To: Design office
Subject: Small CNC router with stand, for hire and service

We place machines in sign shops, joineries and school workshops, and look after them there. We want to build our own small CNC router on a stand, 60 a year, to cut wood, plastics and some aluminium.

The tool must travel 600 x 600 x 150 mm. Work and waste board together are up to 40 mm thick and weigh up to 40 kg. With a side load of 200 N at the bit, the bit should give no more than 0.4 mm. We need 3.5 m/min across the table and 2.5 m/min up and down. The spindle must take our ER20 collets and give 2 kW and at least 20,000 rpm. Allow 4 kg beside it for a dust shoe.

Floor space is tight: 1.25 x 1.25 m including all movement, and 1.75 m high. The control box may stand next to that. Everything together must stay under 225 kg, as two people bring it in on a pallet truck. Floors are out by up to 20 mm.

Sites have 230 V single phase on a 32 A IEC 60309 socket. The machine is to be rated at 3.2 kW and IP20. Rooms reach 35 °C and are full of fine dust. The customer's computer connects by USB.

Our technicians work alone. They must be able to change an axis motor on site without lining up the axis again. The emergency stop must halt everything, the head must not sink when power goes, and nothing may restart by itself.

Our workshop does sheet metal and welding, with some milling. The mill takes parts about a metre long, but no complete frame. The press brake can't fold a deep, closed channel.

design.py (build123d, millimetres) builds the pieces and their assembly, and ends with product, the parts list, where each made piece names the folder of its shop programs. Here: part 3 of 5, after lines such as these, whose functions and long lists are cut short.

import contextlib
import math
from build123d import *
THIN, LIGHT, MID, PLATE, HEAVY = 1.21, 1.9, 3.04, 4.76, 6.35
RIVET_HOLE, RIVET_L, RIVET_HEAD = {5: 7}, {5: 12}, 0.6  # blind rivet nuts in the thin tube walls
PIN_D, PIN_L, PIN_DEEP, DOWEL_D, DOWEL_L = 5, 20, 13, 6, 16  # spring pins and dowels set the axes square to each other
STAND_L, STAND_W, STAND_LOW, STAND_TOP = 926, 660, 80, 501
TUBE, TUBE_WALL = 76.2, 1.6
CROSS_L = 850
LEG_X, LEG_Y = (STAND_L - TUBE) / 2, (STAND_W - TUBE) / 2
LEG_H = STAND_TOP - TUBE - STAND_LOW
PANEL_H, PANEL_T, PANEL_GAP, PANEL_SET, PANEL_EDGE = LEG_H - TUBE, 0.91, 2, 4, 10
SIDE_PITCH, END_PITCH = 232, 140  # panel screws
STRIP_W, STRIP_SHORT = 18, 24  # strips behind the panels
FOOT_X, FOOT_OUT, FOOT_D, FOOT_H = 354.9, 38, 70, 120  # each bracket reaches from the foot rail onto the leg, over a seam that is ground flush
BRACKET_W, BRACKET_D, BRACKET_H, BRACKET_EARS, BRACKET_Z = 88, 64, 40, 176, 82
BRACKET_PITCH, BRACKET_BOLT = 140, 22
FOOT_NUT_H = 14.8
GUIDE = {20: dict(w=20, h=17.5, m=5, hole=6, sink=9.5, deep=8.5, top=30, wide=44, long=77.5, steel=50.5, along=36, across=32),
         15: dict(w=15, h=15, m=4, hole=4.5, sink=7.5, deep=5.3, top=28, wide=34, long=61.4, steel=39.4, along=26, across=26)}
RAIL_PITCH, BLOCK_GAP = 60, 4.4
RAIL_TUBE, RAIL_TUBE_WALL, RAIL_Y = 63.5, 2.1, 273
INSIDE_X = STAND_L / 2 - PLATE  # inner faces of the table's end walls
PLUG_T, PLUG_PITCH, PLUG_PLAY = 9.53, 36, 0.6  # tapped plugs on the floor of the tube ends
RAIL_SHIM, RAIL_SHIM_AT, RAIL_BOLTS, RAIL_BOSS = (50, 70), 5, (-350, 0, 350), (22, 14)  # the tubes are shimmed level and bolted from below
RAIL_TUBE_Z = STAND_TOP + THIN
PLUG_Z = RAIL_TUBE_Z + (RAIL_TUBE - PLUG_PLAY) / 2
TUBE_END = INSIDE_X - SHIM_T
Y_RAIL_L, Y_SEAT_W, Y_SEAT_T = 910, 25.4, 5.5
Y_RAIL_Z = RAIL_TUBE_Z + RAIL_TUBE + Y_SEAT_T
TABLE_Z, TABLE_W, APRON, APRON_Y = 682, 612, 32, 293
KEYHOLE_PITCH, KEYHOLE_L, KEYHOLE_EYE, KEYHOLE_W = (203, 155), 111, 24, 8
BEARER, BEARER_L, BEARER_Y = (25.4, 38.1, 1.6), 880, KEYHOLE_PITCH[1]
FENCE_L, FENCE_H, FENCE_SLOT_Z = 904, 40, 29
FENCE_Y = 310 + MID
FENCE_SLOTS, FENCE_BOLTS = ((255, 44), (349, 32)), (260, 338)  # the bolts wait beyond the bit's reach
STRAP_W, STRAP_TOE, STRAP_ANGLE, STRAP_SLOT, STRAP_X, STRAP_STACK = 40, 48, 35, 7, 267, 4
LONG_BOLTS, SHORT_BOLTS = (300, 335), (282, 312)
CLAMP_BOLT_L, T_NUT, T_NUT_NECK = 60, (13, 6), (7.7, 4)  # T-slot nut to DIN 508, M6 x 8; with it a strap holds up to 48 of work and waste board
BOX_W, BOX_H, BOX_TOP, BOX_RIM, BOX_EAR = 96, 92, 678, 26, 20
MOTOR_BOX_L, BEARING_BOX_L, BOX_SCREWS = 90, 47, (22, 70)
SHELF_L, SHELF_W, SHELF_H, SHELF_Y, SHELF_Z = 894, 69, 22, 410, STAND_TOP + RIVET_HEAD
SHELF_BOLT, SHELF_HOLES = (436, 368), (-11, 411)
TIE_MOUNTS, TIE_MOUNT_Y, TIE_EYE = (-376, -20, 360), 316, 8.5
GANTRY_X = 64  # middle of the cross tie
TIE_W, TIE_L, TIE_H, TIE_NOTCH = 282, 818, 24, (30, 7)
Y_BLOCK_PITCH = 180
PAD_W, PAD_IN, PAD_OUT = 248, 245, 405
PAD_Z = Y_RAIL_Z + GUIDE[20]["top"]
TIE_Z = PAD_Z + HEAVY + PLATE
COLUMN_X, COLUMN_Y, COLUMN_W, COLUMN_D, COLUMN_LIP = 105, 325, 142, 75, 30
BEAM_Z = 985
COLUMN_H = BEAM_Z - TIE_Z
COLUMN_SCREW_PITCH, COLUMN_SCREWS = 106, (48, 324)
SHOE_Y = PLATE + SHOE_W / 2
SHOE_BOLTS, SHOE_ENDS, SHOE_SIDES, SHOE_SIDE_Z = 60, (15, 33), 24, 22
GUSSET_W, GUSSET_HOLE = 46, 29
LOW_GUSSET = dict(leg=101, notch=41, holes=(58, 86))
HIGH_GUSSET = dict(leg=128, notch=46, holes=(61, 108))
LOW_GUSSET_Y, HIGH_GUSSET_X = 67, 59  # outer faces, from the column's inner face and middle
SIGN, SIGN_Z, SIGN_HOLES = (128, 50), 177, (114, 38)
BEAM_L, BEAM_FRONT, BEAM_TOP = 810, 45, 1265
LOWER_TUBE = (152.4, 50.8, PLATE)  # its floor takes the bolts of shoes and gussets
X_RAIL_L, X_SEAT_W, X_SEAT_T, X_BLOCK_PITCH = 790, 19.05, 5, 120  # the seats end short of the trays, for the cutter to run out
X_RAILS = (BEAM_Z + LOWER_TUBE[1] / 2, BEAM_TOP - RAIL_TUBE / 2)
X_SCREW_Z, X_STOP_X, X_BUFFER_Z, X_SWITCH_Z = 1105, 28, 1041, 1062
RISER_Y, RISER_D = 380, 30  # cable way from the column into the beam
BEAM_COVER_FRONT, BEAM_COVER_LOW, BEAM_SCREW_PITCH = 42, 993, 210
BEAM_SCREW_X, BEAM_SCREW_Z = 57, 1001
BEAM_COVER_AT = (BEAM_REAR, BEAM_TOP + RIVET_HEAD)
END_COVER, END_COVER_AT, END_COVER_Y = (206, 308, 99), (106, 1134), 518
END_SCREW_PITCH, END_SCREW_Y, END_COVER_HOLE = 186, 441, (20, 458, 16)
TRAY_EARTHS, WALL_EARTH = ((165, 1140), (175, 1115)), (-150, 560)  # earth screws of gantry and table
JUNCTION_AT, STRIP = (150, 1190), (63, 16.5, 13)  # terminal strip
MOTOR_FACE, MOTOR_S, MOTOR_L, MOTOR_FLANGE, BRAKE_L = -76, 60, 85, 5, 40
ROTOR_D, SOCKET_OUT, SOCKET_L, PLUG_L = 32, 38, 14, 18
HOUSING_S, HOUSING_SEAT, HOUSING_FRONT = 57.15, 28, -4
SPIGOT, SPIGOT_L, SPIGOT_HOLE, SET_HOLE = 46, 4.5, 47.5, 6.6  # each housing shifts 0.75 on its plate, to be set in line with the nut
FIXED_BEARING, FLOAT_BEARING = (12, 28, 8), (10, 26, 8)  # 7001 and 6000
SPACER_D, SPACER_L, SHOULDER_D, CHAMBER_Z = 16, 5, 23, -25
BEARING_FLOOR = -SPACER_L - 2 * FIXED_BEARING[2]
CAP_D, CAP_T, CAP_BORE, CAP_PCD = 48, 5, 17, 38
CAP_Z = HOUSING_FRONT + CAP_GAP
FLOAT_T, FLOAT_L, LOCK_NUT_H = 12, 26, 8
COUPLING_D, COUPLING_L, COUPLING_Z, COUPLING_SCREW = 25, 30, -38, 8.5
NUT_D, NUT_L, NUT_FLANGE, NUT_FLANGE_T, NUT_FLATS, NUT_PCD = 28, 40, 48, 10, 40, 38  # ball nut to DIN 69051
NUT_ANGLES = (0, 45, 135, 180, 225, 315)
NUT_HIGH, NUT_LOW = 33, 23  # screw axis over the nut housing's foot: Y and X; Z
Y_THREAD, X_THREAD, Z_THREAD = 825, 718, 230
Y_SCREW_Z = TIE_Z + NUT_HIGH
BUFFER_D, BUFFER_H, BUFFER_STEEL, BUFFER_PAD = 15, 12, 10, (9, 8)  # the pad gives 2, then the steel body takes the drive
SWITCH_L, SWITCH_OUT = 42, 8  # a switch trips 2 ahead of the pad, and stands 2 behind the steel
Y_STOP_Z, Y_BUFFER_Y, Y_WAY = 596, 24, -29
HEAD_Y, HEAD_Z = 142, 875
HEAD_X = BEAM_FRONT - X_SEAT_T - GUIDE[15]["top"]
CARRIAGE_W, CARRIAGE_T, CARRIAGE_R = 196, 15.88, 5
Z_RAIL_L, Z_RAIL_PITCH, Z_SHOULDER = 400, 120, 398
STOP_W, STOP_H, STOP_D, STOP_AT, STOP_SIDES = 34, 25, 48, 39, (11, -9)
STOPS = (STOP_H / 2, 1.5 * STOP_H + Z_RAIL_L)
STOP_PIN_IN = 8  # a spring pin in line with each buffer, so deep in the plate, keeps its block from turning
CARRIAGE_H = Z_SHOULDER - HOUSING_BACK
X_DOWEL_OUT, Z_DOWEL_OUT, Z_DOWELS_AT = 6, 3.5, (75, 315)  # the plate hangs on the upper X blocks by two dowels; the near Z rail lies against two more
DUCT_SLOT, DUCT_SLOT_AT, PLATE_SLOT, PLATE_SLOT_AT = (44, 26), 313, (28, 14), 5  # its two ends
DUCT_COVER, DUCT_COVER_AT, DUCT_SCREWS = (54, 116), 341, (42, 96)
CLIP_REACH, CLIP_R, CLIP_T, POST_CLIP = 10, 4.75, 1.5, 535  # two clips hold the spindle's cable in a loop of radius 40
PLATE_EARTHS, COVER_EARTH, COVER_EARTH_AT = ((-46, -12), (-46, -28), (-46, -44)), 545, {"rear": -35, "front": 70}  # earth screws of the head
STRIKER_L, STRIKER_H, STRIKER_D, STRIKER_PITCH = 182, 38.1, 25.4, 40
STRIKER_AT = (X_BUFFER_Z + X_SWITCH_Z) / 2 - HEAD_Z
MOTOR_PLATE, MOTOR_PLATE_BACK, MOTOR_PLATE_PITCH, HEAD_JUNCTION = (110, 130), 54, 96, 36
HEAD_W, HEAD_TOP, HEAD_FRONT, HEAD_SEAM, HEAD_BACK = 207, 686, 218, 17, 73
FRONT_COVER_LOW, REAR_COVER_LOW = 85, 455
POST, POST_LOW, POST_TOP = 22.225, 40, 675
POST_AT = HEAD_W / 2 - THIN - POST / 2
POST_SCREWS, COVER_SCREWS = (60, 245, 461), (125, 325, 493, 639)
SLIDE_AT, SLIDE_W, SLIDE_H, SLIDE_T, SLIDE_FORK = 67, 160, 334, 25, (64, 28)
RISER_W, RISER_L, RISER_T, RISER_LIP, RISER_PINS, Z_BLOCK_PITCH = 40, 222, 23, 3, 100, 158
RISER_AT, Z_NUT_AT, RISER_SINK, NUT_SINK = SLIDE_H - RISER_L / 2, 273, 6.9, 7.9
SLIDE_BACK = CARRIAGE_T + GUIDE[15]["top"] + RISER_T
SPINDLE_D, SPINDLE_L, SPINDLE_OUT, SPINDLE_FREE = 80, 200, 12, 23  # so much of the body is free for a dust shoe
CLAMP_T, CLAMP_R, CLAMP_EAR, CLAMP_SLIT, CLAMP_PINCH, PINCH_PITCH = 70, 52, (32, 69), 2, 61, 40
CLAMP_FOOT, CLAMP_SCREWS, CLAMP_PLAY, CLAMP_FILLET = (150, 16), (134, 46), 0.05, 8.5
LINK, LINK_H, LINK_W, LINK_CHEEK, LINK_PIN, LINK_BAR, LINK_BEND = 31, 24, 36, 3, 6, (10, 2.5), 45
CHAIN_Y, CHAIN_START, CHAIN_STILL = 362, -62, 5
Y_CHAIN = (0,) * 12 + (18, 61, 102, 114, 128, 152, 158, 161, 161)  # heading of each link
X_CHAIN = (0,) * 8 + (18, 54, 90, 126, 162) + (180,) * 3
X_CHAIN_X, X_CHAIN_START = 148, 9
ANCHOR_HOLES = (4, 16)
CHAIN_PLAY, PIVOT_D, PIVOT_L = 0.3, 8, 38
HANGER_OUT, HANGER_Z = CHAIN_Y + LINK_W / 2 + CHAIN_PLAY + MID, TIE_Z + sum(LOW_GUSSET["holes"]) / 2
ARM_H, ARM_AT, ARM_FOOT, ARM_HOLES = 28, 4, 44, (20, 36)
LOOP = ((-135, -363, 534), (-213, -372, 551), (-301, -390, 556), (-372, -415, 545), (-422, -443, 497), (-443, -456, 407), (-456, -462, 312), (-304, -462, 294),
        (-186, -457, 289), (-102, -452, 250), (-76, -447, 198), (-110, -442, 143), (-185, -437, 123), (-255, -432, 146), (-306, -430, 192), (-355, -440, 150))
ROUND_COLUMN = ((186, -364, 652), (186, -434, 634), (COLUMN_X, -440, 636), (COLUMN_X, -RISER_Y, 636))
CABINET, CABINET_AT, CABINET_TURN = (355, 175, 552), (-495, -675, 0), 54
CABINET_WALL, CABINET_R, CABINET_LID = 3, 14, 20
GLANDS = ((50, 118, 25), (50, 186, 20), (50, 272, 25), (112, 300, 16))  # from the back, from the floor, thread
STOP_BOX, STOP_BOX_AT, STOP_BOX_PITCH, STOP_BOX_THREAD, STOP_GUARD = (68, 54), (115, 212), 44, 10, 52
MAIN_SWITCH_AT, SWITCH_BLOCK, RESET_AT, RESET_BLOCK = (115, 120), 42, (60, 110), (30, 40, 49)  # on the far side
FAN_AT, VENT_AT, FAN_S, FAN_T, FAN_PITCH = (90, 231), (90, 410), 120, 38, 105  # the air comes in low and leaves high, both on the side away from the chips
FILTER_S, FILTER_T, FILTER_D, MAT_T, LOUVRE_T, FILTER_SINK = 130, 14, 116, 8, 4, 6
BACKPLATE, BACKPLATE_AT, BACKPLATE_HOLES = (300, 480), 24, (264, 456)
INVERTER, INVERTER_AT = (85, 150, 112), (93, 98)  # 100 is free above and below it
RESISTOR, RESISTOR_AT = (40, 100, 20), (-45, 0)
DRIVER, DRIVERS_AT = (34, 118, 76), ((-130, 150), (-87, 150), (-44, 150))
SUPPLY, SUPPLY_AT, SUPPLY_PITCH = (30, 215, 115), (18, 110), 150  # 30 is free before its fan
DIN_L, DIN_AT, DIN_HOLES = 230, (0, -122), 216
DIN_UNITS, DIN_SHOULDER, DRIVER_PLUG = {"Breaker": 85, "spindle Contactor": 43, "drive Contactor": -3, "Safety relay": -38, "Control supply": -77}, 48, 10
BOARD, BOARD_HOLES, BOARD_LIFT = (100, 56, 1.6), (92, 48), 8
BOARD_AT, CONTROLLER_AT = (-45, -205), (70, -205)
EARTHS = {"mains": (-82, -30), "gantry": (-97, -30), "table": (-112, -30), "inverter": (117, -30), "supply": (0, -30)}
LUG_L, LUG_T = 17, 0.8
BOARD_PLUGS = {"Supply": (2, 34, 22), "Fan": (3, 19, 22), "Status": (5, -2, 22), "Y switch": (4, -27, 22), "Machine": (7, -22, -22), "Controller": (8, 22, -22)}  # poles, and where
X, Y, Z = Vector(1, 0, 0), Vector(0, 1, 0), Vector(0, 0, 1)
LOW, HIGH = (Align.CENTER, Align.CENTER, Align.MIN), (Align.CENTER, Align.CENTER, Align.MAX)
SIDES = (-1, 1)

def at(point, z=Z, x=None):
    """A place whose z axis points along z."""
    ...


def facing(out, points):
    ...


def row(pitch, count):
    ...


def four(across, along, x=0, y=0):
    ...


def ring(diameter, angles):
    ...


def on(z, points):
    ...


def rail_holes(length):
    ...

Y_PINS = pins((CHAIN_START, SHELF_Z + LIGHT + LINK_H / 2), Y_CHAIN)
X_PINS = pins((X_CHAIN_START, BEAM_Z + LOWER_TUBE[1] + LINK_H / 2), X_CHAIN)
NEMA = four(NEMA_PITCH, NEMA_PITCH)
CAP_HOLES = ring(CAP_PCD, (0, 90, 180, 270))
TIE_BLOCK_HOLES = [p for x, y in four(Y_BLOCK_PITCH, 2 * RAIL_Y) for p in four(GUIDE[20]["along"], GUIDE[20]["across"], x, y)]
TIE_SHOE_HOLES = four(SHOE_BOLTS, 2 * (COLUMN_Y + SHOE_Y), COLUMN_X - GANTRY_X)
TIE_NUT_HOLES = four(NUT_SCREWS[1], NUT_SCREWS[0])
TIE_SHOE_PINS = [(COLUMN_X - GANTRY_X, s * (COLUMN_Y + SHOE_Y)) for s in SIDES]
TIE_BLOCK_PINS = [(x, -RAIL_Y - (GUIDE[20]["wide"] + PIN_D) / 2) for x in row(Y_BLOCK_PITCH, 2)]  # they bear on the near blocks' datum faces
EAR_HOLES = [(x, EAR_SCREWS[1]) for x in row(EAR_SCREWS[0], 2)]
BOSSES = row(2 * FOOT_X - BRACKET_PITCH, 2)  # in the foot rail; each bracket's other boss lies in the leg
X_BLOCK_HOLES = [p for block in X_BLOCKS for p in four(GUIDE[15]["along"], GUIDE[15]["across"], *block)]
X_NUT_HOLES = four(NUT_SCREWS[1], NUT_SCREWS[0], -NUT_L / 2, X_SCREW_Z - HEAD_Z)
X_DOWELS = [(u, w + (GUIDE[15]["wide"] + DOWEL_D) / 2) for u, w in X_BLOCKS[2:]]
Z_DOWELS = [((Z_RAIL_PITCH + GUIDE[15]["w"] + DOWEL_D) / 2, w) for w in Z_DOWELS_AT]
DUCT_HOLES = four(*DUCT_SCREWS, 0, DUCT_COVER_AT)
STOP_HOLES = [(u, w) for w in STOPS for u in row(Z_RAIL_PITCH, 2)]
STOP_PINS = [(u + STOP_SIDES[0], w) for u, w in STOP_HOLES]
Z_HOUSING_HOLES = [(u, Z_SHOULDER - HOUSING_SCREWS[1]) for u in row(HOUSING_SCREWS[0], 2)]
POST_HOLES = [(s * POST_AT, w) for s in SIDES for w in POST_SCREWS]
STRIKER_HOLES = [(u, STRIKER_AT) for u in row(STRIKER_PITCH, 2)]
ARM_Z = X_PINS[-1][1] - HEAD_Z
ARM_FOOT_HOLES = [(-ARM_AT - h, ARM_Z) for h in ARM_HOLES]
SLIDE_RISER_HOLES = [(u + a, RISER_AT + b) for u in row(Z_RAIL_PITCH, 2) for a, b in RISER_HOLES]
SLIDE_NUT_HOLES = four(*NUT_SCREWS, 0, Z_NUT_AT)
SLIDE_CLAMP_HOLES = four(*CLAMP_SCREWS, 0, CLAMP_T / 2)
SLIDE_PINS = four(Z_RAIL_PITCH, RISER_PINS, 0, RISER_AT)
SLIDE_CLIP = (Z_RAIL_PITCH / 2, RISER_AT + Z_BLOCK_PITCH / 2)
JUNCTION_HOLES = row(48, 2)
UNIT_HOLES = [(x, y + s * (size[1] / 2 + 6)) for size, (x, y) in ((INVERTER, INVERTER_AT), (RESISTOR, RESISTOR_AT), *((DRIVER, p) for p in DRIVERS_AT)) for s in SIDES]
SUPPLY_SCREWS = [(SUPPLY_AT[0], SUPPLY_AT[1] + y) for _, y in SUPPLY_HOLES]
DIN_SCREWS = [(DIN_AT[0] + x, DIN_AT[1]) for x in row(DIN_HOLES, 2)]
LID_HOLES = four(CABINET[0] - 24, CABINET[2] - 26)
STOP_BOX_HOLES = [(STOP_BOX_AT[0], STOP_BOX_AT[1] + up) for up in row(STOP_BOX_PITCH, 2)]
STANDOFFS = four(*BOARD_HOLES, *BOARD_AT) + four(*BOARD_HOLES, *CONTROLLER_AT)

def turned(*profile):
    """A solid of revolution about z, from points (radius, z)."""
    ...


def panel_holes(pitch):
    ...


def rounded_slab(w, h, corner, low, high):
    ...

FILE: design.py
def make_stop_button():
    with BuildPart() as button:
        add(turned((0, -18), (10, -18), (10, 5), (20, 5), (20, 15), (13, 16), (12, 16), (12, 15.2), (10.5, 15.2), (10.5, 16.2), (0, 16.5)))
        fillet([e for e in button.edges().filter_by(GeomType.CIRCLE) if abs(e.arc_center.Z - 15) < 1e-3], 3)
    return button.part


def make_mains_plug():
    """IEC 60309, 32 A, two poles and earth, along z."""
    with BuildPart() as plug:
        add(turned((0, 0), (12, 0), (16, 24), (24, 30), (28, 88), (31, 92), (31, 100), (28.6, 100), (28.6, 146), (26, 146), (26, 102), (0, 102)))
        with Locations(*on(102, ring(25, (30, 150, 270)))):
            Cylinder(3, 42, align=LOW)
    return plug.part


def make_usb_plug():
    """Type A, along z."""
    with BuildPart() as plug:
        add(rounded_slab(16, 8, 2, 0, 26))
        Box(12, 4.5, 38, align=LOW)
    return plug.part


# ---------------------------------------------------------------- putting it together

AT, BODIES, JOINS, STEPS, HINGES, LOOPS = {}, {"frame": []}, [], [[]], [], []
ORIGIN = Location()


def numbers(v):
    return [round(c, 4) + 0 for c in v]


def point(frame, *p):
    return (frame * Pos(*p)).position


def both(*places):
    """These places, and the same after half a turn about the machine's middle."""
    return [turn * p for turn in (ORIGIN, Rot(0, 0, 180)) for p in places]


def place(piece, body, *places):
    copies = AT.setdefault(piece, [])
    names = [f"{piece}-{len(copies) + k + 1}" for k in range(len(places))]
    copies.extend(places)
    BODIES.setdefault(body, []).extend(names)
    return names


def put(names, way, travel=80, **how):
    STEPS[-1].append({"put": names, **({} if "path" in how else {"from": numbers(way), "travel": travel}), **how})
    return names


def fit(piece, body, places, way=1, travel=80, **how):
    """Places copies and puts them on. They come from way, or along their own z axis if that is 1 or -1."""
    names, ways = place(piece, body, *places), {}
    for name, spot in zip(names, places):
        ways.setdefault(tuple(numbers(way if isinstance(way, Vector) else Plane(spot).z_dir * way)), []).append(name)
    for toward, copies in ways.items():
        put(copies, toward, travel, **how)
    return names


def screws(size, body, frames, points, out=Z, **how):
    """Screws whose heads bear at these points of each frame and look along out."""
    return fit(size, body, [f * at(p, out) for f in frames for p in points], **{"travel": int(size.split("x")[-1]) + 12, **how})


@contextlib.contextmanager
def aside(name, way=None, travel=150, **how):
    """What is fitted within is built on the bench, and comes as one."""
    STEPS.append([])
    yield
    steps = STEPS.pop()
    STEPS[-1].append({"group": name, "steps": steps})
    put(["@" + name], way, travel, **how)


def spot(copy):
    piece, number = copy.rsplit("-", 1)
    return AT[piece][int(number) - 1]


def join(how, copies, others, nearest=1):
    for copy in copies:
        JOINS.extend([copy, other, how] for other in sorted(others, key=lambda o: (spot(o).position - spot(copy).position).length)[:nearest])


def bolts(screw, body, seats, grip, in_column=False, **how):
    """Screws with serrated flange nuts, through so much metal. In a column the nuts come through its open side."""
    fit(screw, body, seats, **how)
    for seat in seats:
        nut = seat * Location((0, 0, -grip), (180, 0, 0))
        way = {"path": [numbers(Plane(nut).z_dir * 45), [0, math.copysign(90, nut.position.Y), 0]]} if in_column else {"travel": 15}
        fit(f"Flange nut {screw.split()[-1].split('x')[0]}", body, [nut], **way)


def rivet_nuts(m, body, places, tubes):
    join("crimp", fit(f"Rivet nut M{m}", body, places, travel=30), tubes)


def earth(body, *lugs):
    """Each lug lies on bare metal, under a screw of its own."""
    fit("Earth lug", body, lugs, travel=20)
    screws("Washer screw M4x6", body, lugs, [(0, 0, LUG_T)])


def spring_pins(body, tips, *through, **how):
    """Each is driven tip first along its -z, and grips the nearest copy of each of these lists."""
    names = fit("Spring pin", body, tips, **{"travel": 2 * PIN_L, **how})
    for copies in through:
        join("press", names, copies)


def placed(piece, shape):
    return [p * shape for p in AT[piece]]


# Where the links lie
TABLE = at((0, 0, TABLE_Z), -Z)
TIE = Pos(GANTRY_X, 0, TIE_Z)
COLUMNS = [at((COLUMN_X, s * COLUMN_Y, TIE_Z), Z, X * s) for s in SIDES]
TRAYS = [at((END_COVER_AT[0], s * BEAM_L / 2, END_COVER_AT[1]), Y * s) for s in SIDES]
HEAD = at((HEAD_X, HEAD_Y, HEAD_Z), -X, -Y)
SLIDE = HEAD * Pos(0, SLIDE_AT, SLIDE_BACK)
SPINDLE = SLIDE * at((0, -SPINDLE_FREE, SLIDE_T + SPINDLE_OUT), Y)
DRIVES = {"Y": at((STAND_L / 2 + MOTOR_FACE, 0, Y_SCREW_Z), -X, -Y),
          "X": at((HEAD_X + NUT_HIGH, -BEAM_L / 2 - PLATE - MOTOR_FACE, X_SCREW_Z), Y, Z),
          "Z": HEAD * at((0, Z_SHOULDER, CARRIAGE_T + HOUSING_SEAT), -Y)}
MOTORS = {axis: DRIVES[axis] * Location((0, 0, MOTOR_FACE), (0, 0, turn)) for axis, turn in (("Y", 90), ("X", 180), ("Z", 0))}
NUTS = {"Y": DRIVES["Y"] * Pos(0, 0, DRIVES["Y"].position.X - GANTRY_X - NUT_L / 2),
        "X": DRIVES["X"] * Pos(0, 0, HEAD_Y - DRIVES["X"].position.Y),
        "Z": DRIVES["Z"] * Location((0, 0, Z_SHOULDER - SLIDE_AT - Z_NUT_AT - NUT_L / 2), (0, 0, 180))}

CARRIES = {"Y": ("frame", "gantry"), "X": ("gantry", "carriage"), "Z": ("carriage", "slide")}
BEAM_STRIP = at((JUNCTION_AT[0], -BEAM_L / 2 - PLATE, JUNCTION_AT[1]), -Y)
HEAD_STRIP = HEAD * at((0, CARRIAGE_H + PLATE, -HEAD_JUNCTION), Y)
CHAINS = {"Y": (Pos(0, -CHAIN_Y, 0), Y_PINS, Y_CHAIN, CHAIN_STILL), "X": (Location((X_CHAIN_X, 0, 0), (0, 0, 90)), X_PINS, X_CHAIN, 1)}
BOX = Location(CABINET_AT, (0, 0, CABINET_TURN))
BOX_BACK = BOX * at((0, 0, CABINET[2] / 2), Y, -X)
PANEL = BOX_BACK * Pos(0, 0, BACKPLATE_AT + PLATE)
LUGS = {"table": at((-INSIDE_X, *WALL_EARTH), X, -Y),
        **{name: at((x, -BEAM_L / 2, z), Y, way) for name, (x, z), way in zip(("gantry", "onward"), TRAY_EARTHS, (-X, -Z))},
        **{name: HEAD * at((u, CARRIAGE_H + PLATE, depth), Y, X * s) for name, (u, depth), s in zip(("head", "to front", "to rear"), PLATE_EARTHS, (1, -1, -1))},
        **{name: HEAD * at((laps * THIN - HEAD_W / 2, COVER_EARTH, depth), X, -Y) for laps, (name, depth) in zip((2, 1), COVER_EARTH_AT.items())}}
CLIPS = (HEAD * at((POST_AT - POST / 2, POST_CLIP, CARRIAGE_T + POST / 2), -X, -Z), SLIDE * at((*SLIDE_CLIP, SLIDE_T), Z, -X))
MAINS_PLUG, USB_PLUG = BOX * at((40, 222, 31), -X), BOX * at((30, 275, 4), -X)

# The travels end on the buffers; between the switches they are 606, 600 and 150. The bit stops short of the table, in the waste board
Y_ENDS = [s * (INSIDE_X - BUFFER_H - TIE_W / 2) - GANTRY_X for s in SIDES]
X_ENDS = [s * (BEAM_L / 2 - BUFFER_H - STRIKER_L / 2) - HEAD_Y for s in SIDES]
Z_ENDS = [STOP_H + Z_RAIL_L / 2 + s * (Z_RAIL_L / 2 - BUFFER_H - RISER_L / 2) - SLIDE_AT - RISER_AT for s in SIDES]


def panel_frames():
    level, inset = STAND_LOW + TUBE + PANEL_H / 2, PANEL_SET + PANEL_T
    return (("Side", SIDE_PITCH, both(at((0, inset - STAND_W / 2, level), -Y))), ("End", END_PITCH, both(at((STAND_L / 2 - inset, 0, level), X))))


def build_stand():
    """MIG welded in a jig, and coated before anything is screwed on."""
    low, high = STAND_LOW + TUBE / 2, STAND_TOP - TUBE / 2
    legs = fit("Leg", "frame", [at((x, y, STAND_LOW + LEG_H / 2), Y, Z) for x, y in four(2 * LEG_X, 2 * LEG_Y)], Z)
    join("weld", fit("Foot boss", "frame", both(*[at((s * LEG_X, -STAND_W / 2, BRACKET_Z + BRACKET_BOLT), -Y) for s in SIDES]), travel=90), legs)
    with aside("foot rails", -Z, 100):
        foot_rails = fit("Foot rail", "frame", both(Pos(0, -LEG_Y, low)))
        join("weld", fit("Foot boss", "frame", both(*[at((x, -STAND_W / 2, BRACKET_Z + BRACKET_BOLT), -Y) for x in BOSSES]), travel=90), foot_rails)
    end_rails = fit("End rail", "frame", both(at((LEG_X, 0, low), Z, Y)), -Z, 100)
    crosses = fit("Cross tube", "frame", both(at((LEG_X, 0, high), Z, Y)))
    top_rails = fit("Top rail", "frame", both(Pos(0, -LEG_Y, high)), Z, 100)
    join("weld", foot_rails + end_rails + crosses, legs, 2)
    join("weld", top_rails, crosses, 2)
    join("weld", fit("Tube cap", "frame", both(*[at((s * LEG_X, CROSS_L / 2 - LIGHT, high), Y) for s in SIDES])), crosses)
    for (name, _, frames), tubes in zip(panel_frames(), (foot_rails + top_rails, end_rails + crosses)):
        join("weld", fit(f"{name} strip", "frame", [f * Rot(0, 0, a) * Pos(0, (STRIP_W - PANEL_H) / 2, -PLATE) for f in frames for a in (0, 180)]), tubes)

    # No weld follows the milling of the rail seats: the tubes are bolted on, and shimmed until both seats lie straight and in one plane
    seats = both(*[Pos(x, -RAIL_Y, STAND_TOP) for x in RAIL_BOLTS])
    fit("Rail shim", "frame", seats, travel=20)
    with aside("rail tubes", Z):
        rail_tubes = fit("Rail tube", "frame", both(Pos(0, -RAIL_Y, RAIL_TUBE_Z + RAIL_TUBE / 2)))
        join("weld", fit("Rail boss", "frame", [seat * at((0, 0, THIN), -Z) for seat in seats], travel=30), rail_tubes)
        join("weld", fit("Y rail seat", "frame", both(Pos(0, -RAIL_Y, RAIL_TUBE_Z + RAIL_TUBE))), rail_tubes)
        join("weld", fit("Tube plug", "frame", both(*[at((TUBE_END - PLUG_T, s * RAIL_Y, PLUG_Z), X) for s in SIDES])), rail_tubes)
    for s in SIDES:
        screws("Washer screw M8x16", "frame", [seat for seat in seats if seat.position.Y * s > 0], [(0, 0, -TUBE_WALL)], -Z, path=[[0, 0, -120], [0, 120 * s, 0]])

    brackets = both(*[Pos(s * FOOT_X, -STAND_W / 2, BRACKET_Z) for s in SIDES])
    fit("Foot bracket", "frame", brackets, -Z, 100)
    screws("Washer screw M8x25", "frame", brackets, [(x, -PLATE, BRACKET_BOLT) for x in row(BRACKET_PITCH, 2)], -Y)
    with aside("feet", -Z):
        fit("Foot", "frame", [b * Pos(0, -FOOT_OUT, -BRACKET_Z) for b in brackets])
        fit("Foot nut", "frame", [b * Pos(0, -FOOT_OUT, -FOOT_NUT_H) for b in brackets])
    fit("Foot lock nut", "frame", [b * Pos(0, -FOOT_OUT, PLATE) for b in brackets])


def rail_screws(size, screw, body, rails, holes, **how):
    screws(screw, body, rails, [(x, 0, GUIDE[size]["h"] - GUIDE[size]["deep"]) for x in holes], **how)


def bearing(name, axis, seat, way):
    inner, outer = place(f"{name} inner ring", f"{axis} screw", seat), place(f"{name} outer ring", CARRIES[axis][0], seat)
    put(inner + outer, way)


def build_screw(axis, floating=None, **how):
    """A ball screw with its nut housing, bearings and coupling; floating: where its far bearing sits."""
    drive, nut, turning = DRIVES[axis], NUTS[axis], f"{axis} screw"
    still, moving = CARRIES[axis]
    along = Plane(drive).z_dir
    with aside(f"{axis} ball screw", **how):
        screw = put(place(f"{axis} ball screw", turning, drive) + place(f"{axis} ball nut", moving, nut), along)[:1]
        fit("Z nut housing" if axis == "Z" else "Nut housing", moving, [nut], travel=600)
        screws("Screw M5x20", moving, [nut], on(-NUT_FLANGE_T, ring(NUT_PCD, NUT_ANGLES)), -Z)
        fit("Spacer", turning, [drive * Pos(0, 0, -SPACER_L)], -1)
        with aside(f"{axis} fixed support", -along):
            fit("Drive housing", still, [drive])
            for k in (0, 1):
                bearing("Fixed bearing", axis, drive * Pos(0, 0, BEARING_FLOOR + k * FIXED_BEARING[2]), along)
            fit("Bearing cap", still, [drive * Pos(0, 0, CAP_Z)])
            screws("Screw M4x14", still, [drive], on(CAP_Z + CAP_T, CAP_HOLES))
        fit("Spacer", turning, [drive * Pos(0, 0, BEARING_FLOOR - SPACER_L)], -1)
        fit("Lock nut", turning, [drive * Pos(0, 0, BEARING_FLOOR - SPACER_L - LOCK_NUT_H)], -1)
        middle = drive * Pos(0, 0, COUPLING_Z - COUPLING_L / 2)
        coupling = place("Coupling screw hub", turning, middle) + place("Coupling spider", turning, middle) + place("Coupling motor hub", turning, middle * Rot(180, 0, 90))
        join("clamp", put(coupling, -along)[:1], screw)
        if floating:
            bearing("Floating bearing", axis, drive * Pos(0, 0, floating), along)
            join("clamp", fit("Circlip", turning, [drive * Pos(0, 0, floating + FLOAT_BEARING[2])], in_place="opened"), screw)


def build_ears(axis):
    """The drive housing is set in line with its nut, and screwed to its plate before the motor comes."""
    screws("Washer screw M5x16", CARRIES[axis][0], [DRIVES[axis]], on(MOTOR_FACE, EAR_HOLES), -Z)


def build_motor(axis):
    motor, still = MOTORS[axis], CARRIES[axis][0]
    kind = "Brake motor" if axis == "Z" else "Motor"
    parts = place(f"{kind} stator", still, motor) + place(f"{kind} rotor", f"{axis} screw", motor)
    if axis == "Z":
        parts += place("Brake", still, motor * Pos(0, 0, -MOTOR_L))
    put(parts, -Plane(motor).z_dir)
    join("clamp", parts[1:2], [f"Coupling motor hub-{len(AT['Coupling motor hub'])}"])
    fit("Screw M5x20", still, [motor * at(p, -Z) for p in on(-MOTOR_FLANGE, NEMA)], travel=150)
    fit("Motor plug", still, [motor * Pos(0, -SOCKET_OUT, SOCKET_L - MOTOR_L)], travel=10)


def build_floating_end(axis, plate):
    """plate: how far along the screw the outer face of the far plate lies."""
    drive, still = DRIVES[axis], CARRIES[axis][0]
    fit("Floating housing", still, [drive * Pos(0, 0, plate)])
    screws("Washer screw M5x20", still, [drive], on(plate + FLOAT_T, NEMA))


def build_stop(body, buffer, switch, t, **how):
    """A buffer and a limit switch on the face of a plate t thick."""
    cup, pad = put(place("Buffer body", body, buffer) + place("Buffer", body, buffer), Plane(buffer).z_dir, 15, **how)
    join("glue", [pad], [cup])
    if switch:
        fit("Limit switch", body, [switch * Pos(0, 0, SWITCH_OUT)], -1)
        fit("Switch nut", body, [switch * Pos(0, 0, -t - 4)], -1)


def build_y_axis():
    rails = both(Pos(0, -RAIL_Y, Y_RAIL_Z))
    fit("Y rail", "frame", rails)
    rail_screws(20, "Screw M5x14", "frame", rails, rail_holes(Y_RAIL_L))
    for x in row(Y_BLOCK_PITCH, 2):
        fit("Block 20", "gantry", [Pos(GANTRY_X + x, s * RAIL_Y, Y_RAIL_Z) for s in SIDES], X, 600)
    middle = (PAD_IN + PAD_OUT) / 2
    pads = fit("Pad", "gantry", [at((GANTRY_X, -middle, PAD_Z + HEAVY), -Z), Pos(GANTRY_X, middle, PAD_Z)], Z)
    tie = fit("Cross tie", "gantry", [TIE])
    spring_pins("gantry", [TIE * Pos(x, y, -PIN_L) for x, y in TIE_BLOCK_PINS], tie, pads)
    screws("Screw M5x16", "gantry", [TIE], on(0, TIE_BLOCK_HOLES))
    shoes = fit("Shoe", "gantry", [c * Pos(0, SHOE_Y, 0) for c in COLUMNS])
    spring_pins("gantry", [TIE * at((x, y, PIN_L - PLATE - HEAVY), -Z) for x, y in TIE_SHOE_PINS], tie, shoes)
    screws("Screw M8x25", "gantry", [TIE], on(-PLATE - HEAVY, TIE_SHOE_HOLES), -Z)
    build_screw("Y", Y_THREAD, way=Z)
    screws("Screw M5x16", "gantry", [TIE], on(-PLATE, TIE_NUT_HOLES), -Z)


def build_columns():
    for column in COLUMNS:
        fit("Column", "gantry", [column])
        fit("Shoe", "gantry", [column * Location((0, SHOE_Y, COLUMN_H), (0, 180, 0))], Z)
    screws("Washer screw M6x20", "gantry", COLUMNS, [(x, 0, z) for x in row(SHOE_SIDES, 2) for z in (SHOE_SIDE_Z, COLUMN_H - SHOE_SIDE_Z)], -Y)
    for s in SIDES:
        screws("Button screw M6x16", "gantry", COLUMNS, [(s * COLUMN_W / 2, SHOE_Y, SHOE_ENDS[0])], X * s)  # low heads, for the chain to pass
        screws("Washer screw M6x20", "gantry", COLUMNS, [(s * COLUMN_W / 2, SHOE_Y, COLUMN_H - SHOE_ENDS[1])], X * s)
    front, out = COLUMN_X - COLUMN_W / 2, COLUMN_Y + LOW_GUSSET_Y
    build_gussets("Low gusset", LOW_GUSSET, "Washer screw M6x16", [at((front, -out, TIE_Z), -X, Z), at((front, out, TIE_Z), Z, -X)])


def build_gussets(piece, sizes, screw, places):
    """The level flange takes that screw; the upright one is bolted through the column."""
    clear = sizes["leg"] + 20
    for p in places:
        fit(piece, "gantry", [p], point(p, 1, 0, 1) - p.position, 60)
    seats = [p * seat for p in places for h in sizes["holes"] for seat in (at((h, GUSSET_HOLE, MID)), at((MID, GUSSET_HOLE, h), X))]
    level = lambda seat: abs(Plane(seat).z_dir.Z) > 0.5
    fit(screw, "gantry", [seat for seat in seats if level(seat)], travel=clear)
    bolts("Washer screw M6x16", "gantry", [seat for seat in seats if not level(seat)], MID + PLATE, in_column=True, travel=clear)


def chain_links(axis):
    """Body and place of each link of a drag chain."""
    frame, hinges, headings, still = CHAINS[axis]
    return [(CARRIES[axis][0] if k < still else f"{axis} chain {k + 1}", frame * Location((a, 0, z), (0, -heading, 0))) for k, ((a, z), heading) in enumerate(zip(hinges, headings))]


def build_chain(axis, path, side, nut_path):
    """Its anchor is screwed down; its end swings on a sleeve that is bolted, from -y of its links, to a bracket on that side."""
    links, headings = chain_links(axis), CHAINS[axis][2]
    still, moving = CARRIES[axis]
    end, seat = links[-1][1], LINK_W / 2 + CHAIN_PLAY
    kinds = ["Chain anchor"] + ["Chain link"] * (len(links) - 2) + ["Chain end"]
    with aside(f"{axis} chain", path=path):
        for kind, (body, p) in zip(kinds, links):
            fit(kind, body, [p], in_place="opened")
        fit("Pivot sleeve", moving, [end * at((LINK, side * seat, 0), -Y * side)])
    seats = [links[0][1] * Pos(x, 0, LINK_BAR[1] - LINK_H / 2) for x in ANCHOR_HOLES]
    if axis == "Y":
        bolts("Washer screw M3x10", still, seats, LINK_BAR[1] + LIGHT, path=[[0, 0, 35], [0, -120, 0]])
    else:
        fit("Washer screw M3x8", still, seats, travel=30)
    faces = sorted((side * (seat + MID), side * (seat - PIVOT_L)))
    screws("Washer screw M6x50", moving, [end], [(LINK, faces[0], 0)], -Y)
    fit("Flange nut M6", moving, [end * at((LINK, faces[1], 0), Y)], path=nut_path)
    across = numbers(point(links[0][1], 0, -1, 0) - links[0][1].position)
    for (before, _), (body, p), a, b in zip(links, links[1:], headings, headings[1:]):
        if body != before:
            HINGES.append({"name": body, "type": "hinge", "on": before, "moves": body, "at": numbers(p.position), "axis": across, "range": [a - b, a - b + LINK_BEND], "limp": True})
    LOOPS.append({"between": [links[-1][0], moving], "at": numbers(point(links[-1][1], LINK, 0, 0)), "axis": across})


def build_y_chain():
    nuts = [Pos(s * SHELF_BOLT[0], -SHELF_BOLT[1], STAND_TOP) for s in SIDES]
    rivet_nuts(5, "frame", nuts, ["Cross tube-1", "Cross tube-2"])
    fit("Shelf", "frame", [Pos(0, -SHELF_Y, SHELF_Z)], -Y, 100)
    screws("Washer screw M5x16", "frame", nuts, [(0, 0, RIVET_HEAD + LIGHT)])
    join("glue", fit("Tie mount", "frame", [Pos(x, -TIE_MOUNT_Y, STAND_TOP) for x in TIE_MOUNTS], travel=40), ["Top rail-1"])
    rear = COLUMN_X + COLUMN_W / 2
    fit("Chain hanger", "gantry", [Pos(rear, -HANGER_OUT, HANGER_Z)], X)
    bolts("Button screw M6x16", "gantry", facing(X, [(rear + MID, GUSSET_HOLE - COLUMN_Y - LOW_GUSSET_Y, TIE_Z + h) for h in LOW_GUSSET["holes"]]), MID + PLATE, in_column=True, travel=28)
    build_chain("Y", [[35, 0, 0], [0, 0, 25], [0, -120, 0]], -1, [[0, 12, 0], [0, 0, 60]])


def build_table():
    """The gantry and its screw are pushed forward while the table comes down, then drawn back into the rear wall."""
    rolling = BODIES["gantry"] + BODIES["Y screw"] + BODIES["frame"][BODIES["frame"].index("Drive housing-1"):]
    with aside("table", Z, 520, aside={copy: [-SPIGOT_L - 1, 0, 0] for copy in rolling}):
        table = fit("Table", "frame", [TABLE])
        join("weld", fit("Bearer", "frame", [TABLE * Pos(0, s * BEARER_Y, PLATE + BEARER[1] / 2) for s in SIDES]), table)
        join("weld", fit("Fence", "frame", both(Pos(0, -FENCE_Y, TABLE_Z)), -1, 30), table)
        spares = facing(-Y, [(x, -FENCE_Y, TABLE_Z + FENCE_SLOT_Z) for x in FENCE_BOLTS])
        fit("Fence bolt", "frame", spares, travel=20)
        fit("Fence nut", "frame", [bolt * at((0, 0, -MID), -Z) for bolt in spares], travel=15)
        fit("Large grommet", "frame", [at((s * INSIDE_X, Y_WAY, Y_STOP_Z), X * s) for s in SIDES], travel=20)
        earth("frame", LUGS["table"])
        nest = PLATE * math.tan(math.radians(STRAP_ANGLE / 2))
        for piece, y, along in (("Short strap", -1.5 * KEYHOLE_PITCH[1], SHORT_BOLTS), ("Long strap", 1.5 * KEYHOLE_PITCH[1], LONG_BOLTS)):
            for k in range(STRAP_STACK):
                fit(piece, "frame", [Pos(STRAP_X + k * nest, y, TABLE_Z + k * PLATE)])
            fit("Clamp bolt", "frame", [Pos(x, y, TABLE_Z + STRAP_STACK * PLATE) for x in along])
            fit("T-nut", "frame", [Pos(x, y, TABLE_Z - PLATE) for x in along], -1, CLAMP_BOLT_L)
    for s in SIDES:
        screws("Washer screw M8x16", "frame", [ORIGIN], [(s * STAND_L / 2, r * RAIL_Y + y, PLUG_Z) for r in SIDES for y in row(PLUG_PITCH, 2)], X * s)
        build_stop("frame", *[at((s * INSIDE_X, y, Y_STOP_Z), -X * s) for y in (Y_BUFFER_Y, 0)], PLATE, path=[[-100 * s, 0, 0], [0, 0, -560]])
    for s in SIDES:  # each shim drops over its two bolts and hangs there, until they are drawn tight
        fit("Wall shim", "frame", [at((r * TUBE_END, s * RAIL_Y, PLUG_Z - 0.5), X * r, Y * r) for r in SIDES], path=[[0, 0, 40], [0, 150 * s, 0]])
    build_ears("Y")
    build_motor("Y")
    build_floating_end("Y", STAND_L + MOTOR_FACE)


def build_beam():
    with aside("beam", Z):
        tubes = fit("Lower tube", "gantry", [at((BEAM_FRONT + LOWER_TUBE[0] / 2, 0, X_RAILS[0]), Z, Y)])
        trays = fit("Motor tray", "gantry", TRAYS[:1])
        tubes += fit("Upper tube", "gantry", [at((BEAM_FRONT + RAIL_TUBE / 2, 0, X_RAILS[1]), Z, Y)])
        trays += fit("Bearing tray", "gantry", TRAYS[1:])
        join("weld", tubes, trays, 2)
        join("weld", fit("X rail seat", "gantry", [at((BEAM_FRONT, 0, z), -X) for z in X_RAILS]), tubes)  # both are milled in one clamping once the whole beam is welded
        rivet_nuts(5, "gantry", facing(Z, [(BEAM_SCREW_X, y, BEAM_TOP) for y in row(BEAM_SCREW_PITCH, 4)]), tubes[1:])
        fit("Large grommet", "gantry", [at((COLUMN_X, -RISER_Y, X_RAILS[0] + s * (LOWER_TUBE[1] / 2 - LOWER_TUBE[2])), Z * s) for s in SIDES], travel=20)
        fit("Large grommet", "gantry", [at((COLUMN_X, -BEAM_L / 2, X_SCREW_Z), -Y)], travel=20)
        earth("gantry", LUGS["gantry"], LUGS["onward"])
    spring_pins("gantry", [c * Pos(0, SHOE_Y, COLUMN_H + 1 - PIN_DEEP) for c in COLUMNS], tubes[:1], ["Shoe-3", "Shoe-4"], travel=80)
    fit("Screw M8x20", "gantry", [c * Pos(x, SHOE_Y, COLUMN_H + LOWER_TUBE[2]) for c in COLUMNS for x in row(SHOE_BOLTS, 2)])
    corners = (at((HIGH_GUSSET_X, 0, COLUMN_H), -Z, -Y), at((-HIGH_GUSSET_X, 0, COLUMN_H), -Y, -Z))
    build_gussets("High gusset", HIGH_GUSSET, "Washer screw M6x20", [c * corner for c in COLUMNS for corner in corners])
    sign = COLUMNS[1] * at((0, 0, SIGN_Z), -Y)
    fit("Axis plate", "gantry", [sign])
    screws("Button screw M4x6", "gantry", [sign], on(THIN, four(*SIGN_HOLES)))


def build_strip(body, strip):
    fit("Terminal strip", body, [strip])
    screws("Screw M2.5x16", body, [strip], [(x, 0, STRIP[2]) for x in JUNCTION_HOLES])


def build_x_axis():
    rails, along, blocks = [at((BEAM_FRONT - X_SEAT_T, 0, z), -X) for z in X_RAILS], [HEAD_Y + y for y in row(X_BLOCK_PITCH, 2)], []
    with aside("X guides", -X):
        fit("X rail", "gantry", rails)
        for y in along:
            blocks += fit("Block 15", "carriage", [r * Pos(y, 0, 0) for r in rails], Y, 400)
    hidden = [y for y in rail_holes(X_RAIL_L) if min(abs(y - b) for b in along) < GUIDE[15]["long"] / 2 + 10]
    rail_screws(15, "Screw M4x14", "gantry", rails, [y for y in rail_holes(X_RAIL_L) if y not in hidden])
    rail_screws(15, "Screw M4x14", "gantry", rails, hidden, aside={b: [0, -4 * RAIL_PITCH, 0] for b in blocks})
    build_screw("X", X_THREAD, path=[[0, SPIGOT_L + 1, 0], [-120, 0, 0]])
    for s in SIDES:
        build_stop("gantry", at((X_STOP_X, s * BEAM_L / 2, X_BUFFER_Z), -Y * s), at((X_STOP_X, s * BEAM_L / 2, X_SWITCH_Z), -Y * s), PLATE)
    build_ears("X")
    build_motor("X")
    build_floating_end("X", BEAM_L + 2 * PLATE + MOTOR_FACE)
    build_strip("gantry", BEAM_STRIP)
    fit("Small grommet", "gantry", [at((BEAM_FRONT + RAIL_TUBE / 2, s * BEAM_L / 2, X_RAILS[1]), Y * s) for s in SIDES], travel=20)
    with aside("carriage", -X, 200):
        plate = fit("Carriage", "carriage", [HEAD])
        dowels = facing(-Z, on(DOWEL_L - X_DOWEL_OUT, X_DOWELS)) + facing(Z, on(CARRIAGE_T + Z_DOWEL_OUT - DOWEL_L, Z_DOWELS))
        join("press", fit("Dowel", "carriage", [HEAD * p for p in dowels], travel=30), plate)
        fit("Duct grommet", "carriage", [HEAD * Location((0, DUCT_SLOT_AT), 90)], -1, 20)
        fit("Duct cover", "carriage", [HEAD * Pos(0, DUCT_COVER_AT, CARRIAGE_T)])
        screws("Button screw M4x8", "carriage", [HEAD], on(CARRIAGE_T + THIN, DUCT_HOLES))
        fit("Striker", "carriage", [HEAD * at((0, STRIKER_AT, 0), -Z)])
        fit("Chain arm", "carriage", [Pos(HEAD_X, HEAD_Y + ARM_AT, HEAD_Z + ARM_Z)], X)
        screws("Screw M5x35", "carriage", [HEAD], on(-STRIKER_D, STRIKER_HOLES), -Z)
        screws("Screw M5x16", "carriage", [HEAD], on(-MID, ARM_FOOT_HOLES), -Z)
    screws("Screw M4x16", "carriage", [HEAD], on(CARRIAGE_T - 4.2, X_BLOCK_HOLES))
    screws("Screw M5x20", "carriage", [HEAD], on(CARRIAGE_T - 5.4, X_NUT_HOLES))
    build_chain("X", [[120, 0, 0]], 1, [[-12, 0, 0], [0, 0, 35], [130, 0, 0]])


def build_clip(body, clip):
    fit("Cable clip", body, [clip], travel=20)
    screws("Button screw M4x8", body, [clip], [(0, 0, CLIP_T)])


def build_z_axis():
    rails = [HEAD * at((u, STOP_H + Z_RAIL_L / 2, CARRIAGE_T), Z, Y) for u in row(Z_RAIL_PITCH, 2)]
    fit("Z rail", "carriage", rails)
    rail_screws(15, "Screw M4x16", "carriage", rails, rail_holes(Z_RAIL_L))
    for w in row(Z_BLOCK_PITCH, 2):
        fit("Block 15", "slide", [HEAD * at((u, SLIDE_AT + RISER_AT + w, CARRIAGE_T), Z, Y) for u in row(Z_RAIL_PITCH, 2)], Z, 320)
    stop_pins = fit("Spring pin", "carriage", [HEAD * Pos(u, w, CARRIAGE_T - STOP_PIN_IN) for u, w in STOP_PINS], travel=2 * PIN_L)
    join("press", stop_pins, ["Carriage-1"])
    join("press", stop_pins, fit("Stop block", "carriage", [HEAD * Pos(u, w, CARRIAGE_T) for u, w in STOP_HOLES]))
    screws("Screw M6x30", "carriage", [HEAD], on(0, STOP_HOLES), -Z)
    for u, w in STOP_HOLES:
        inward = 1 if w == STOPS[0] else -1
        buffer, switch = [HEAD * at((u + side, w + inward * STOP_H / 2, CARRIAGE_T + STOP_AT), Y * inward) for side in STOP_SIDES]
        build_stop("carriage", buffer, switch if u < 0 else None, STOP_H)
    build_screw("Z", way=-X)
    screws("Screw M5x20", "carriage", [HEAD], on(5.4, Z_HOUSING_HOLES), -Z)
    plate = HEAD * at((0, CARRIAGE_H, CARRIAGE_T + HOUSING_SEAT), Y)
    fit("Motor plate", "carriage", [plate])
    fit("Slot grommet", "carriage", [HEAD * at((0, CARRIAGE_H, PLATE_SLOT_AT), Y)], travel=20)
    earth("carriage", LUGS["head"], LUGS["to front"], LUGS["to rear"])
    screws("Screw M5x16", "carriage", [HEAD], [(u, CARRIAGE_H + PLATE, CARRIAGE_T / 2) for u in row(MOTOR_PLATE_PITCH, 2)], Y)
    build_motor("Z")
    build_strip("carriage", HEAD_STRIP)
    with aside("near post", -X, 80):
        fit("Near post", "carriage", [HEAD * Pos(POST_AT, POST_LOW, CARRIAGE_T)])
        build_clip("carriage", CLIPS[0])
    fit("Far post", "carriage", [HEAD * Pos(-POST_AT, POST_LOW, CARRIAGE_T)])
    screws("Screw M5x25", "carriage", [HEAD], on(CARRIAGE_T + POST - 5.4, POST_HOLES))
    with aside("slide", -X):
        slide = fit("Slide", "slide", [SLIDE])
        risers = fit("Riser", "slide", [SLIDE * Pos(u, RISER_AT, -RISER_T) for u in row(Z_RAIL_PITCH, 2)], -1)
        spring_pins("slide", [SLIDE * Pos(u, w, -PIN_L / 2) for u, w in SLIDE_PINS], slide, risers)
        build_clip("slide", CLIPS[1])
    screws("Screw M4x45", "slide", [SLIDE], on(SLIDE_T - RISER_SINK, SLIDE_RISER_HOLES))
    screws("Screw M5x25", "slide", [SLIDE], on(SLIDE_T - NUT_SINK, SLIDE_NUT_HOLES))
    clamp = SLIDE * at((0, CLAMP_T / 2, SLIDE_T + SPINDLE_OUT), Y, -X)
    with aside("spindle", -X):
        holder = fit("Spindle clamp", "slide", [clamp])
        join("clamp", holder, put(place("Spindle", "slide", SPINDLE) + place("Spindle shaft", "spindle", SPINDLE), Z, 160)[:1])
        screws("Screw M6x30", "slide", [clamp], [(CLAMP_EAR[0] / 2, CLAMP_PINCH, z) for z in row(PINCH_PITCH, 2)], X)
    screws("Screw M6x30", "slide", [SLIDE], on(SLIDE_T + CLAMP_FOOT[1], SLIDE_CLAMP_HOLES))
    fit("Motor plug", "slide", [SPINDLE * Pos(0, 0, SPINDLE_L + SOCKET_L)])
    collet = fit("Collet", "spindle", [SPINDLE], -1)
    fit("Collet nut", "spindle", [SPINDLE], -1)
    join("clamp", collet, fit("Cutter", "spindle", [SPINDLE], -1))


def build_cover_earth(lug):
    fit("Earth lug", "carriage", [lug], travel=20)
    bolts("Button screw M4x8", "carriage", [lug * at((0, 0, -THIN), -Z)], THIN + LUG_T, travel=20)

def build_covers():
    with aside("rear head cover", X):
        fit("Rear head cover", "carriage", [HEAD * at((0, REAR_COVER_LOW, -HEAD_BACK), Z, Y)])
        build_cover_earth(LUGS["rear"])
    front = HEAD * at((0, FRONT_COVER_LOW, HEAD_FRONT), -Z, Y)
    with aside("front head cover", -X, 220):
        hood = fit("Front head cover", "carriage", [front])
        join("weld", fit("Head cover side", "carriage", [front * at((0, THIN - HEAD_W / 2, 0), -Y)]), hood)
        build_cover_earth(LUGS["front"])
    for s in SIDES:
        screws("Washer screw M5x12", "carriage", [HEAD], [(s * HEAD_W / 2, w, CARRIAGE_T + POST / 2) for w in COVER_SCREWS], X * s)
    fit("Beam cover", "gantry", [Pos(BEAM_COVER_AT[0], 0, BEAM_COVER_AT[1])], X, 180)
    along = row(BEAM_SCREW_PITCH, 4)
    screws("Washer screw M5x16", "gantry", [ORIGIN], [(BEAM_COVER_AT[0] + THIN, y, BEAM_SCREW_Z) for y in along], X)
    screws("Button screw M5x16", "gantry", [ORIGIN], [(BEAM_SCREW_X, y, BEAM_COVER_AT[1] + THIN) for y in along])
    ends = [at((END_COVER_AT[0], s * END_COVER_Y, END_COVER_AT[1]), -Y * s) for s in SIDES]
    fit("End cover", "gantry", ends, -1, 120)
    for s in SIDES:
        screws("Washer screw M5x8", "gantry", ends, [(s * END_COVER[0] / 2, y, END_COVER_Y - END_SCREW_Y) for y in row(END_SCREW_PITCH, 2)], X * s)
    covers = [c * at((0, COLUMN_D, 0), Y, -X) for c in COLUMNS]
    fit("Column cover", "gantry", covers, travel=140)
    screws("Washer screw M5x8", "gantry", covers, [(x, z, THIN) for x in row(COLUMN_SCREW_PITCH, 2) for z in COLUMN_SCREWS])
    for s, piece in zip(SIDES, ("Bearing box", "Motor box")):
        box = at((s * STAND_L / 2, 0, BOX_TOP), -Z, X * s)
        fit(piece, "frame", [box], X * s, 110)
        screws("Button screw M5x8", "frame", [box], [(THIN, r * (BOX_W + BOX_EAR + 2) / 2, z) for r in SIDES for z in BOX_SCREWS], X)
    for name, pitch, frames in panel_frames():
        fit(f"{name} panel", "frame", frames)
        screws("Button screw M4x6", "frame", frames, on(PANEL_T, panel_holes(pitch)))


def on_side(s, v, w, out=0):
    """A place on the control box's side: v from its back, w from the floor."""
    return BOX * at((s * (CABINET[0] / 2 + out), v, w), X * s)


def build_filter(middle):
    """Gives the seats of its four screws."""
    frame = on_side(-1, *middle)
    put([copy for part in ("frame", "mat", "louvre") for copy in place(f"Filter {part}", "frame", frame)], Plane(frame).z_dir, 30)
    return [on_side(-1, v, w, FILTER_T - FILTER_SINK) for v, w in four(FAN_PITCH, FAN_PITCH, *middle)]


def build_control_box():
    t = CABINET_WALL
    fit("Control box", "frame", [BOX_BACK])
    bolts("Screw M4x20", "frame", build_filter(VENT_AT), FILTER_T - FILTER_SINK + t, travel=30)
    with aside("backplate", Plane(PANEL).z_dir, 160):
        fit("Backplate", "frame", [PANEL * Pos(0, 0, -PLATE)])
        fit("Drive supply", "frame", [PANEL * Pos(*SUPPLY_AT)])
        screws("Button screw M4x8", "frame", [PANEL], on(-PLATE, SUPPLY_SCREWS), -Z)
        fit("Inverter", "frame", [PANEL * Pos(*INVERTER_AT)])
        fit("Braking resistor", "frame", [PANEL * Pos(*RESISTOR_AT)])
        fit("Driver", "frame", [PANEL * Pos(*p) for p in DRIVERS_AT])
        rail = fit("Mounting rail", "frame", [PANEL * Pos(*DIN_AT)])
        screws("Button screw M4x8", "frame", [PANEL], on(2, UNIT_HOLES) + on(1, DIN_SCREWS))
        for unit, x in DIN_UNITS.items():
            join("clamp", fit("Contactor" if "Contactor" in unit else unit, "frame", [PANEL * Pos(x, DIN_AT[1])], -Plane(PANEL).x_dir, 260), rail)
        earth("frame", *[PANEL * Location(p, -90) for p in EARTHS.values()])
        fit("Standoff", "frame", [PANEL * Pos(*p) for p in STANDOFFS])
        with aside("interface board", Plane(PANEL).z_dir, 40):
            board = fit("Interface board", "frame", [PANEL * Pos(*BOARD_AT, BOARD_LIFT)])
            for name, (_, x, y) in BOARD_PLUGS.items():
                join("solder", fit(f"{name} connector", "frame", [spot(board[0]) * Pos(x, y, BOARD[2])], travel=20), board)
        fit("Controller", "frame", [PANEL * Location((*CONTROLLER_AT, BOARD_LIFT), (0, 0, 180))])
        screws("Button screw M3x6", "frame", [PANEL], on(BOARD_LIFT + BOARD[2], STANDOFFS))
    screws("Button screw M5x16", "frame", [PANEL], on(0, four(*BACKPLATE_HOLES)))
    for v, w, m in GLANDS:
        fit(f"Gland M{m}", "frame", [on_side(1, v, w)], travel=30)
        fit(f"Gland nut M{m}", "frame", [on_side(1, v, w, -t - 5)], -1, 12)
    fit("Fan", "frame", [on_side(-1, *FAN_AT, -t - FAN_T)], Plane(PANEL).z_dir, 120)
    fit("Screw M4x20", "frame", build_filter(FAN_AT), travel=30)
    reset = on_side(-1, *RESET_AT)
    put(place("Reset bezel", "frame", reset) + place("Reset button", "reset button", reset), Plane(reset).z_dir, 30)
    fit("Reset contact", "frame", [on_side(-1, *RESET_AT, -t) * Rot(180, 0, 0)], path=[numbers(Plane(reset).z_dir * -12), numbers(Plane(PANEL).z_dir * 150)])
    switch = on_side(-1, *MAIN_SWITCH_AT)
    put(place("Main switch plate", "frame", switch) + place("Main switch handle", "main switch", switch), Plane(switch).z_dir)
    fit("Main switch", "frame", [on_side(-1, *MAIN_SWITCH_AT, -t) * Rot(180, 0, 0)], path=[numbers(Plane(switch).z_dir * -25), numbers(Plane(PANEL).z_dir * 150)])
    station = BOX * at((CABINET[0] / 2, *STOP_BOX_AT), X, -Z)
    button = station * at((0, -STOP_BOX[1] / 2 - 10, STOP_BOX[0] / 2), -Y)
    put(place("Stop station", "frame", station) + place("Stop button", "stop button", button), Plane(station).z_dir, 25)
    fit("Button screw M4x12", "frame", [on_side(1, v, w, -t) * Rot(180, 0, 0) for v, w in STOP_BOX_HOLES], travel=20)
    lid = BOX_BACK * Pos(0, 0, CABINET[1] - CABINET_LID)
    fit("Control box lid", "frame", [lid], travel=20)
    screws("Screw M4x16", "frame", [lid], on(8, LID_HOLES))


def build():
    # The screws of the guides, drives and head are set with medium thread locker
    for stage in (build_stand, build_y_axis, build_columns, build_table, build_y_chain, build_beam, build_x_axis, build_z_axis, build_covers):
        stage()
    with aside("control box", -Y, 300):
        build_control_box()
    fit("Mains plug", "frame", [MAINS_PLUG], Z)
    fit("USB plug", "frame", [USB_PLUG], Z)
    fit("Loop wrap", "frame", [ORIGIN], in_place="wound")
    fit("Column wrap", "gantry", [ORIGIN], in_place="wound")


# ---------------------------------------------------------------- cables

def run(body, corners, radius):
    """A cable's way along a chain of straight lines, with each corner rounded as far as radius."""
    corners = [Vector(*c) for c in corners]
    lengths = [(b - a).length for a, b in zip(corners, corners[1:])]
    ways = [(b - a).normalized() for a, b in zip(corners, corners[1:])]
    slopes = [0] + [math.tan(math.radians(a.get_angle(b)) / 2) for a, b in zip(ways, ways[1:])] + [0]
    room = [length / max(a + b, 1e-6) for length, a, b in zip(lengths, slopes, slopes[1:])]
    found = [(corners[0], ways[0])]
    for k in range(1, len(ways)):
        r = min(radius, room[k - 1], room[k])
        before, after = ways[k - 1], ways[k]
        if slopes[k] > 0.01:
            middle = corners[k] + (after - before).normalized() * r * (math.hypot(1, slopes[k]) - 1)
            found += [(corners[k] - before * r * slopes[k], before), (middle, (before + after).normalized()), (corners[k] + after * r * slopes[k], after)]
    found.append((corners[-1], ways[-1]))
    return [[body, numbers(p), numbers(way)] for (p, way), (last, _) in zip(found, [(None, None)] + found) if last is None or (p - last).length > 1]


def beside(corners, offset):
    """The same corners for a cable that starts at this offset and keeps its place in the bundle."""
    corners = [Vector(*c) for c in corners]
    ways = [(b - a).normalized() for a, b in zip(corners, corners[1:])]
    found = [corners[0] + offset]
    for corner, before, after in zip(corners[1:], ways, ways[1:] + ways[-1:]):
        mitre = before + after
        found.append(corner + offset - before * (offset.dot(mitre) / before.dot(mitre)))
        offset -= mitre * (2 * offset.dot(mitre) / mitre.dot(mitre))
    return found


def stretch(way, first, last):
    """The part of a cable's way that lies between these two points."""
    nearest = lambda p: min(range(len(way)), key=lambda k: (Vector(way[k][1]) - Vector(p)).length)
    return way[nearest(first):nearest(last) + 1]


def in_chain(axis, across, up, last):
    """Through the middle of each link but the first and so many at the end."""
    return [[body, numbers(point(p, LINK / 2, across, up)), numbers(Plane(p).x_dir)] for body, p in chain_links(axis)[1:-last]]


def cable(d, finish, *ways):
    return {"d": d, "finish": finish, "through": [p for way in ways for p in way]}


def loose_loop():
    """The bundle's corners, from the drag chain back to the box."""
    start, (v, w, _) = chain_links("Y")[0][1], GLANDS[0]
    return [point(start, LINK / 2, 0, 1), point(start, -25, 0, 1), *LOOP, point(BOX, 242, v, w), point(BOX, 126, v, w)]


def round_column():
    """The bundle's corners, from the drag chain up the column."""
    end = chain_links("Y")[-2][1]
    return [point(end, LINK / 2, 0, 0), point(end, LINK / 2 + 21, 0, 0), *ROUND_COLUMN, (COLUMN_X, -RISER_Y, BEAM_Z + LOWER_TUBE[1])]
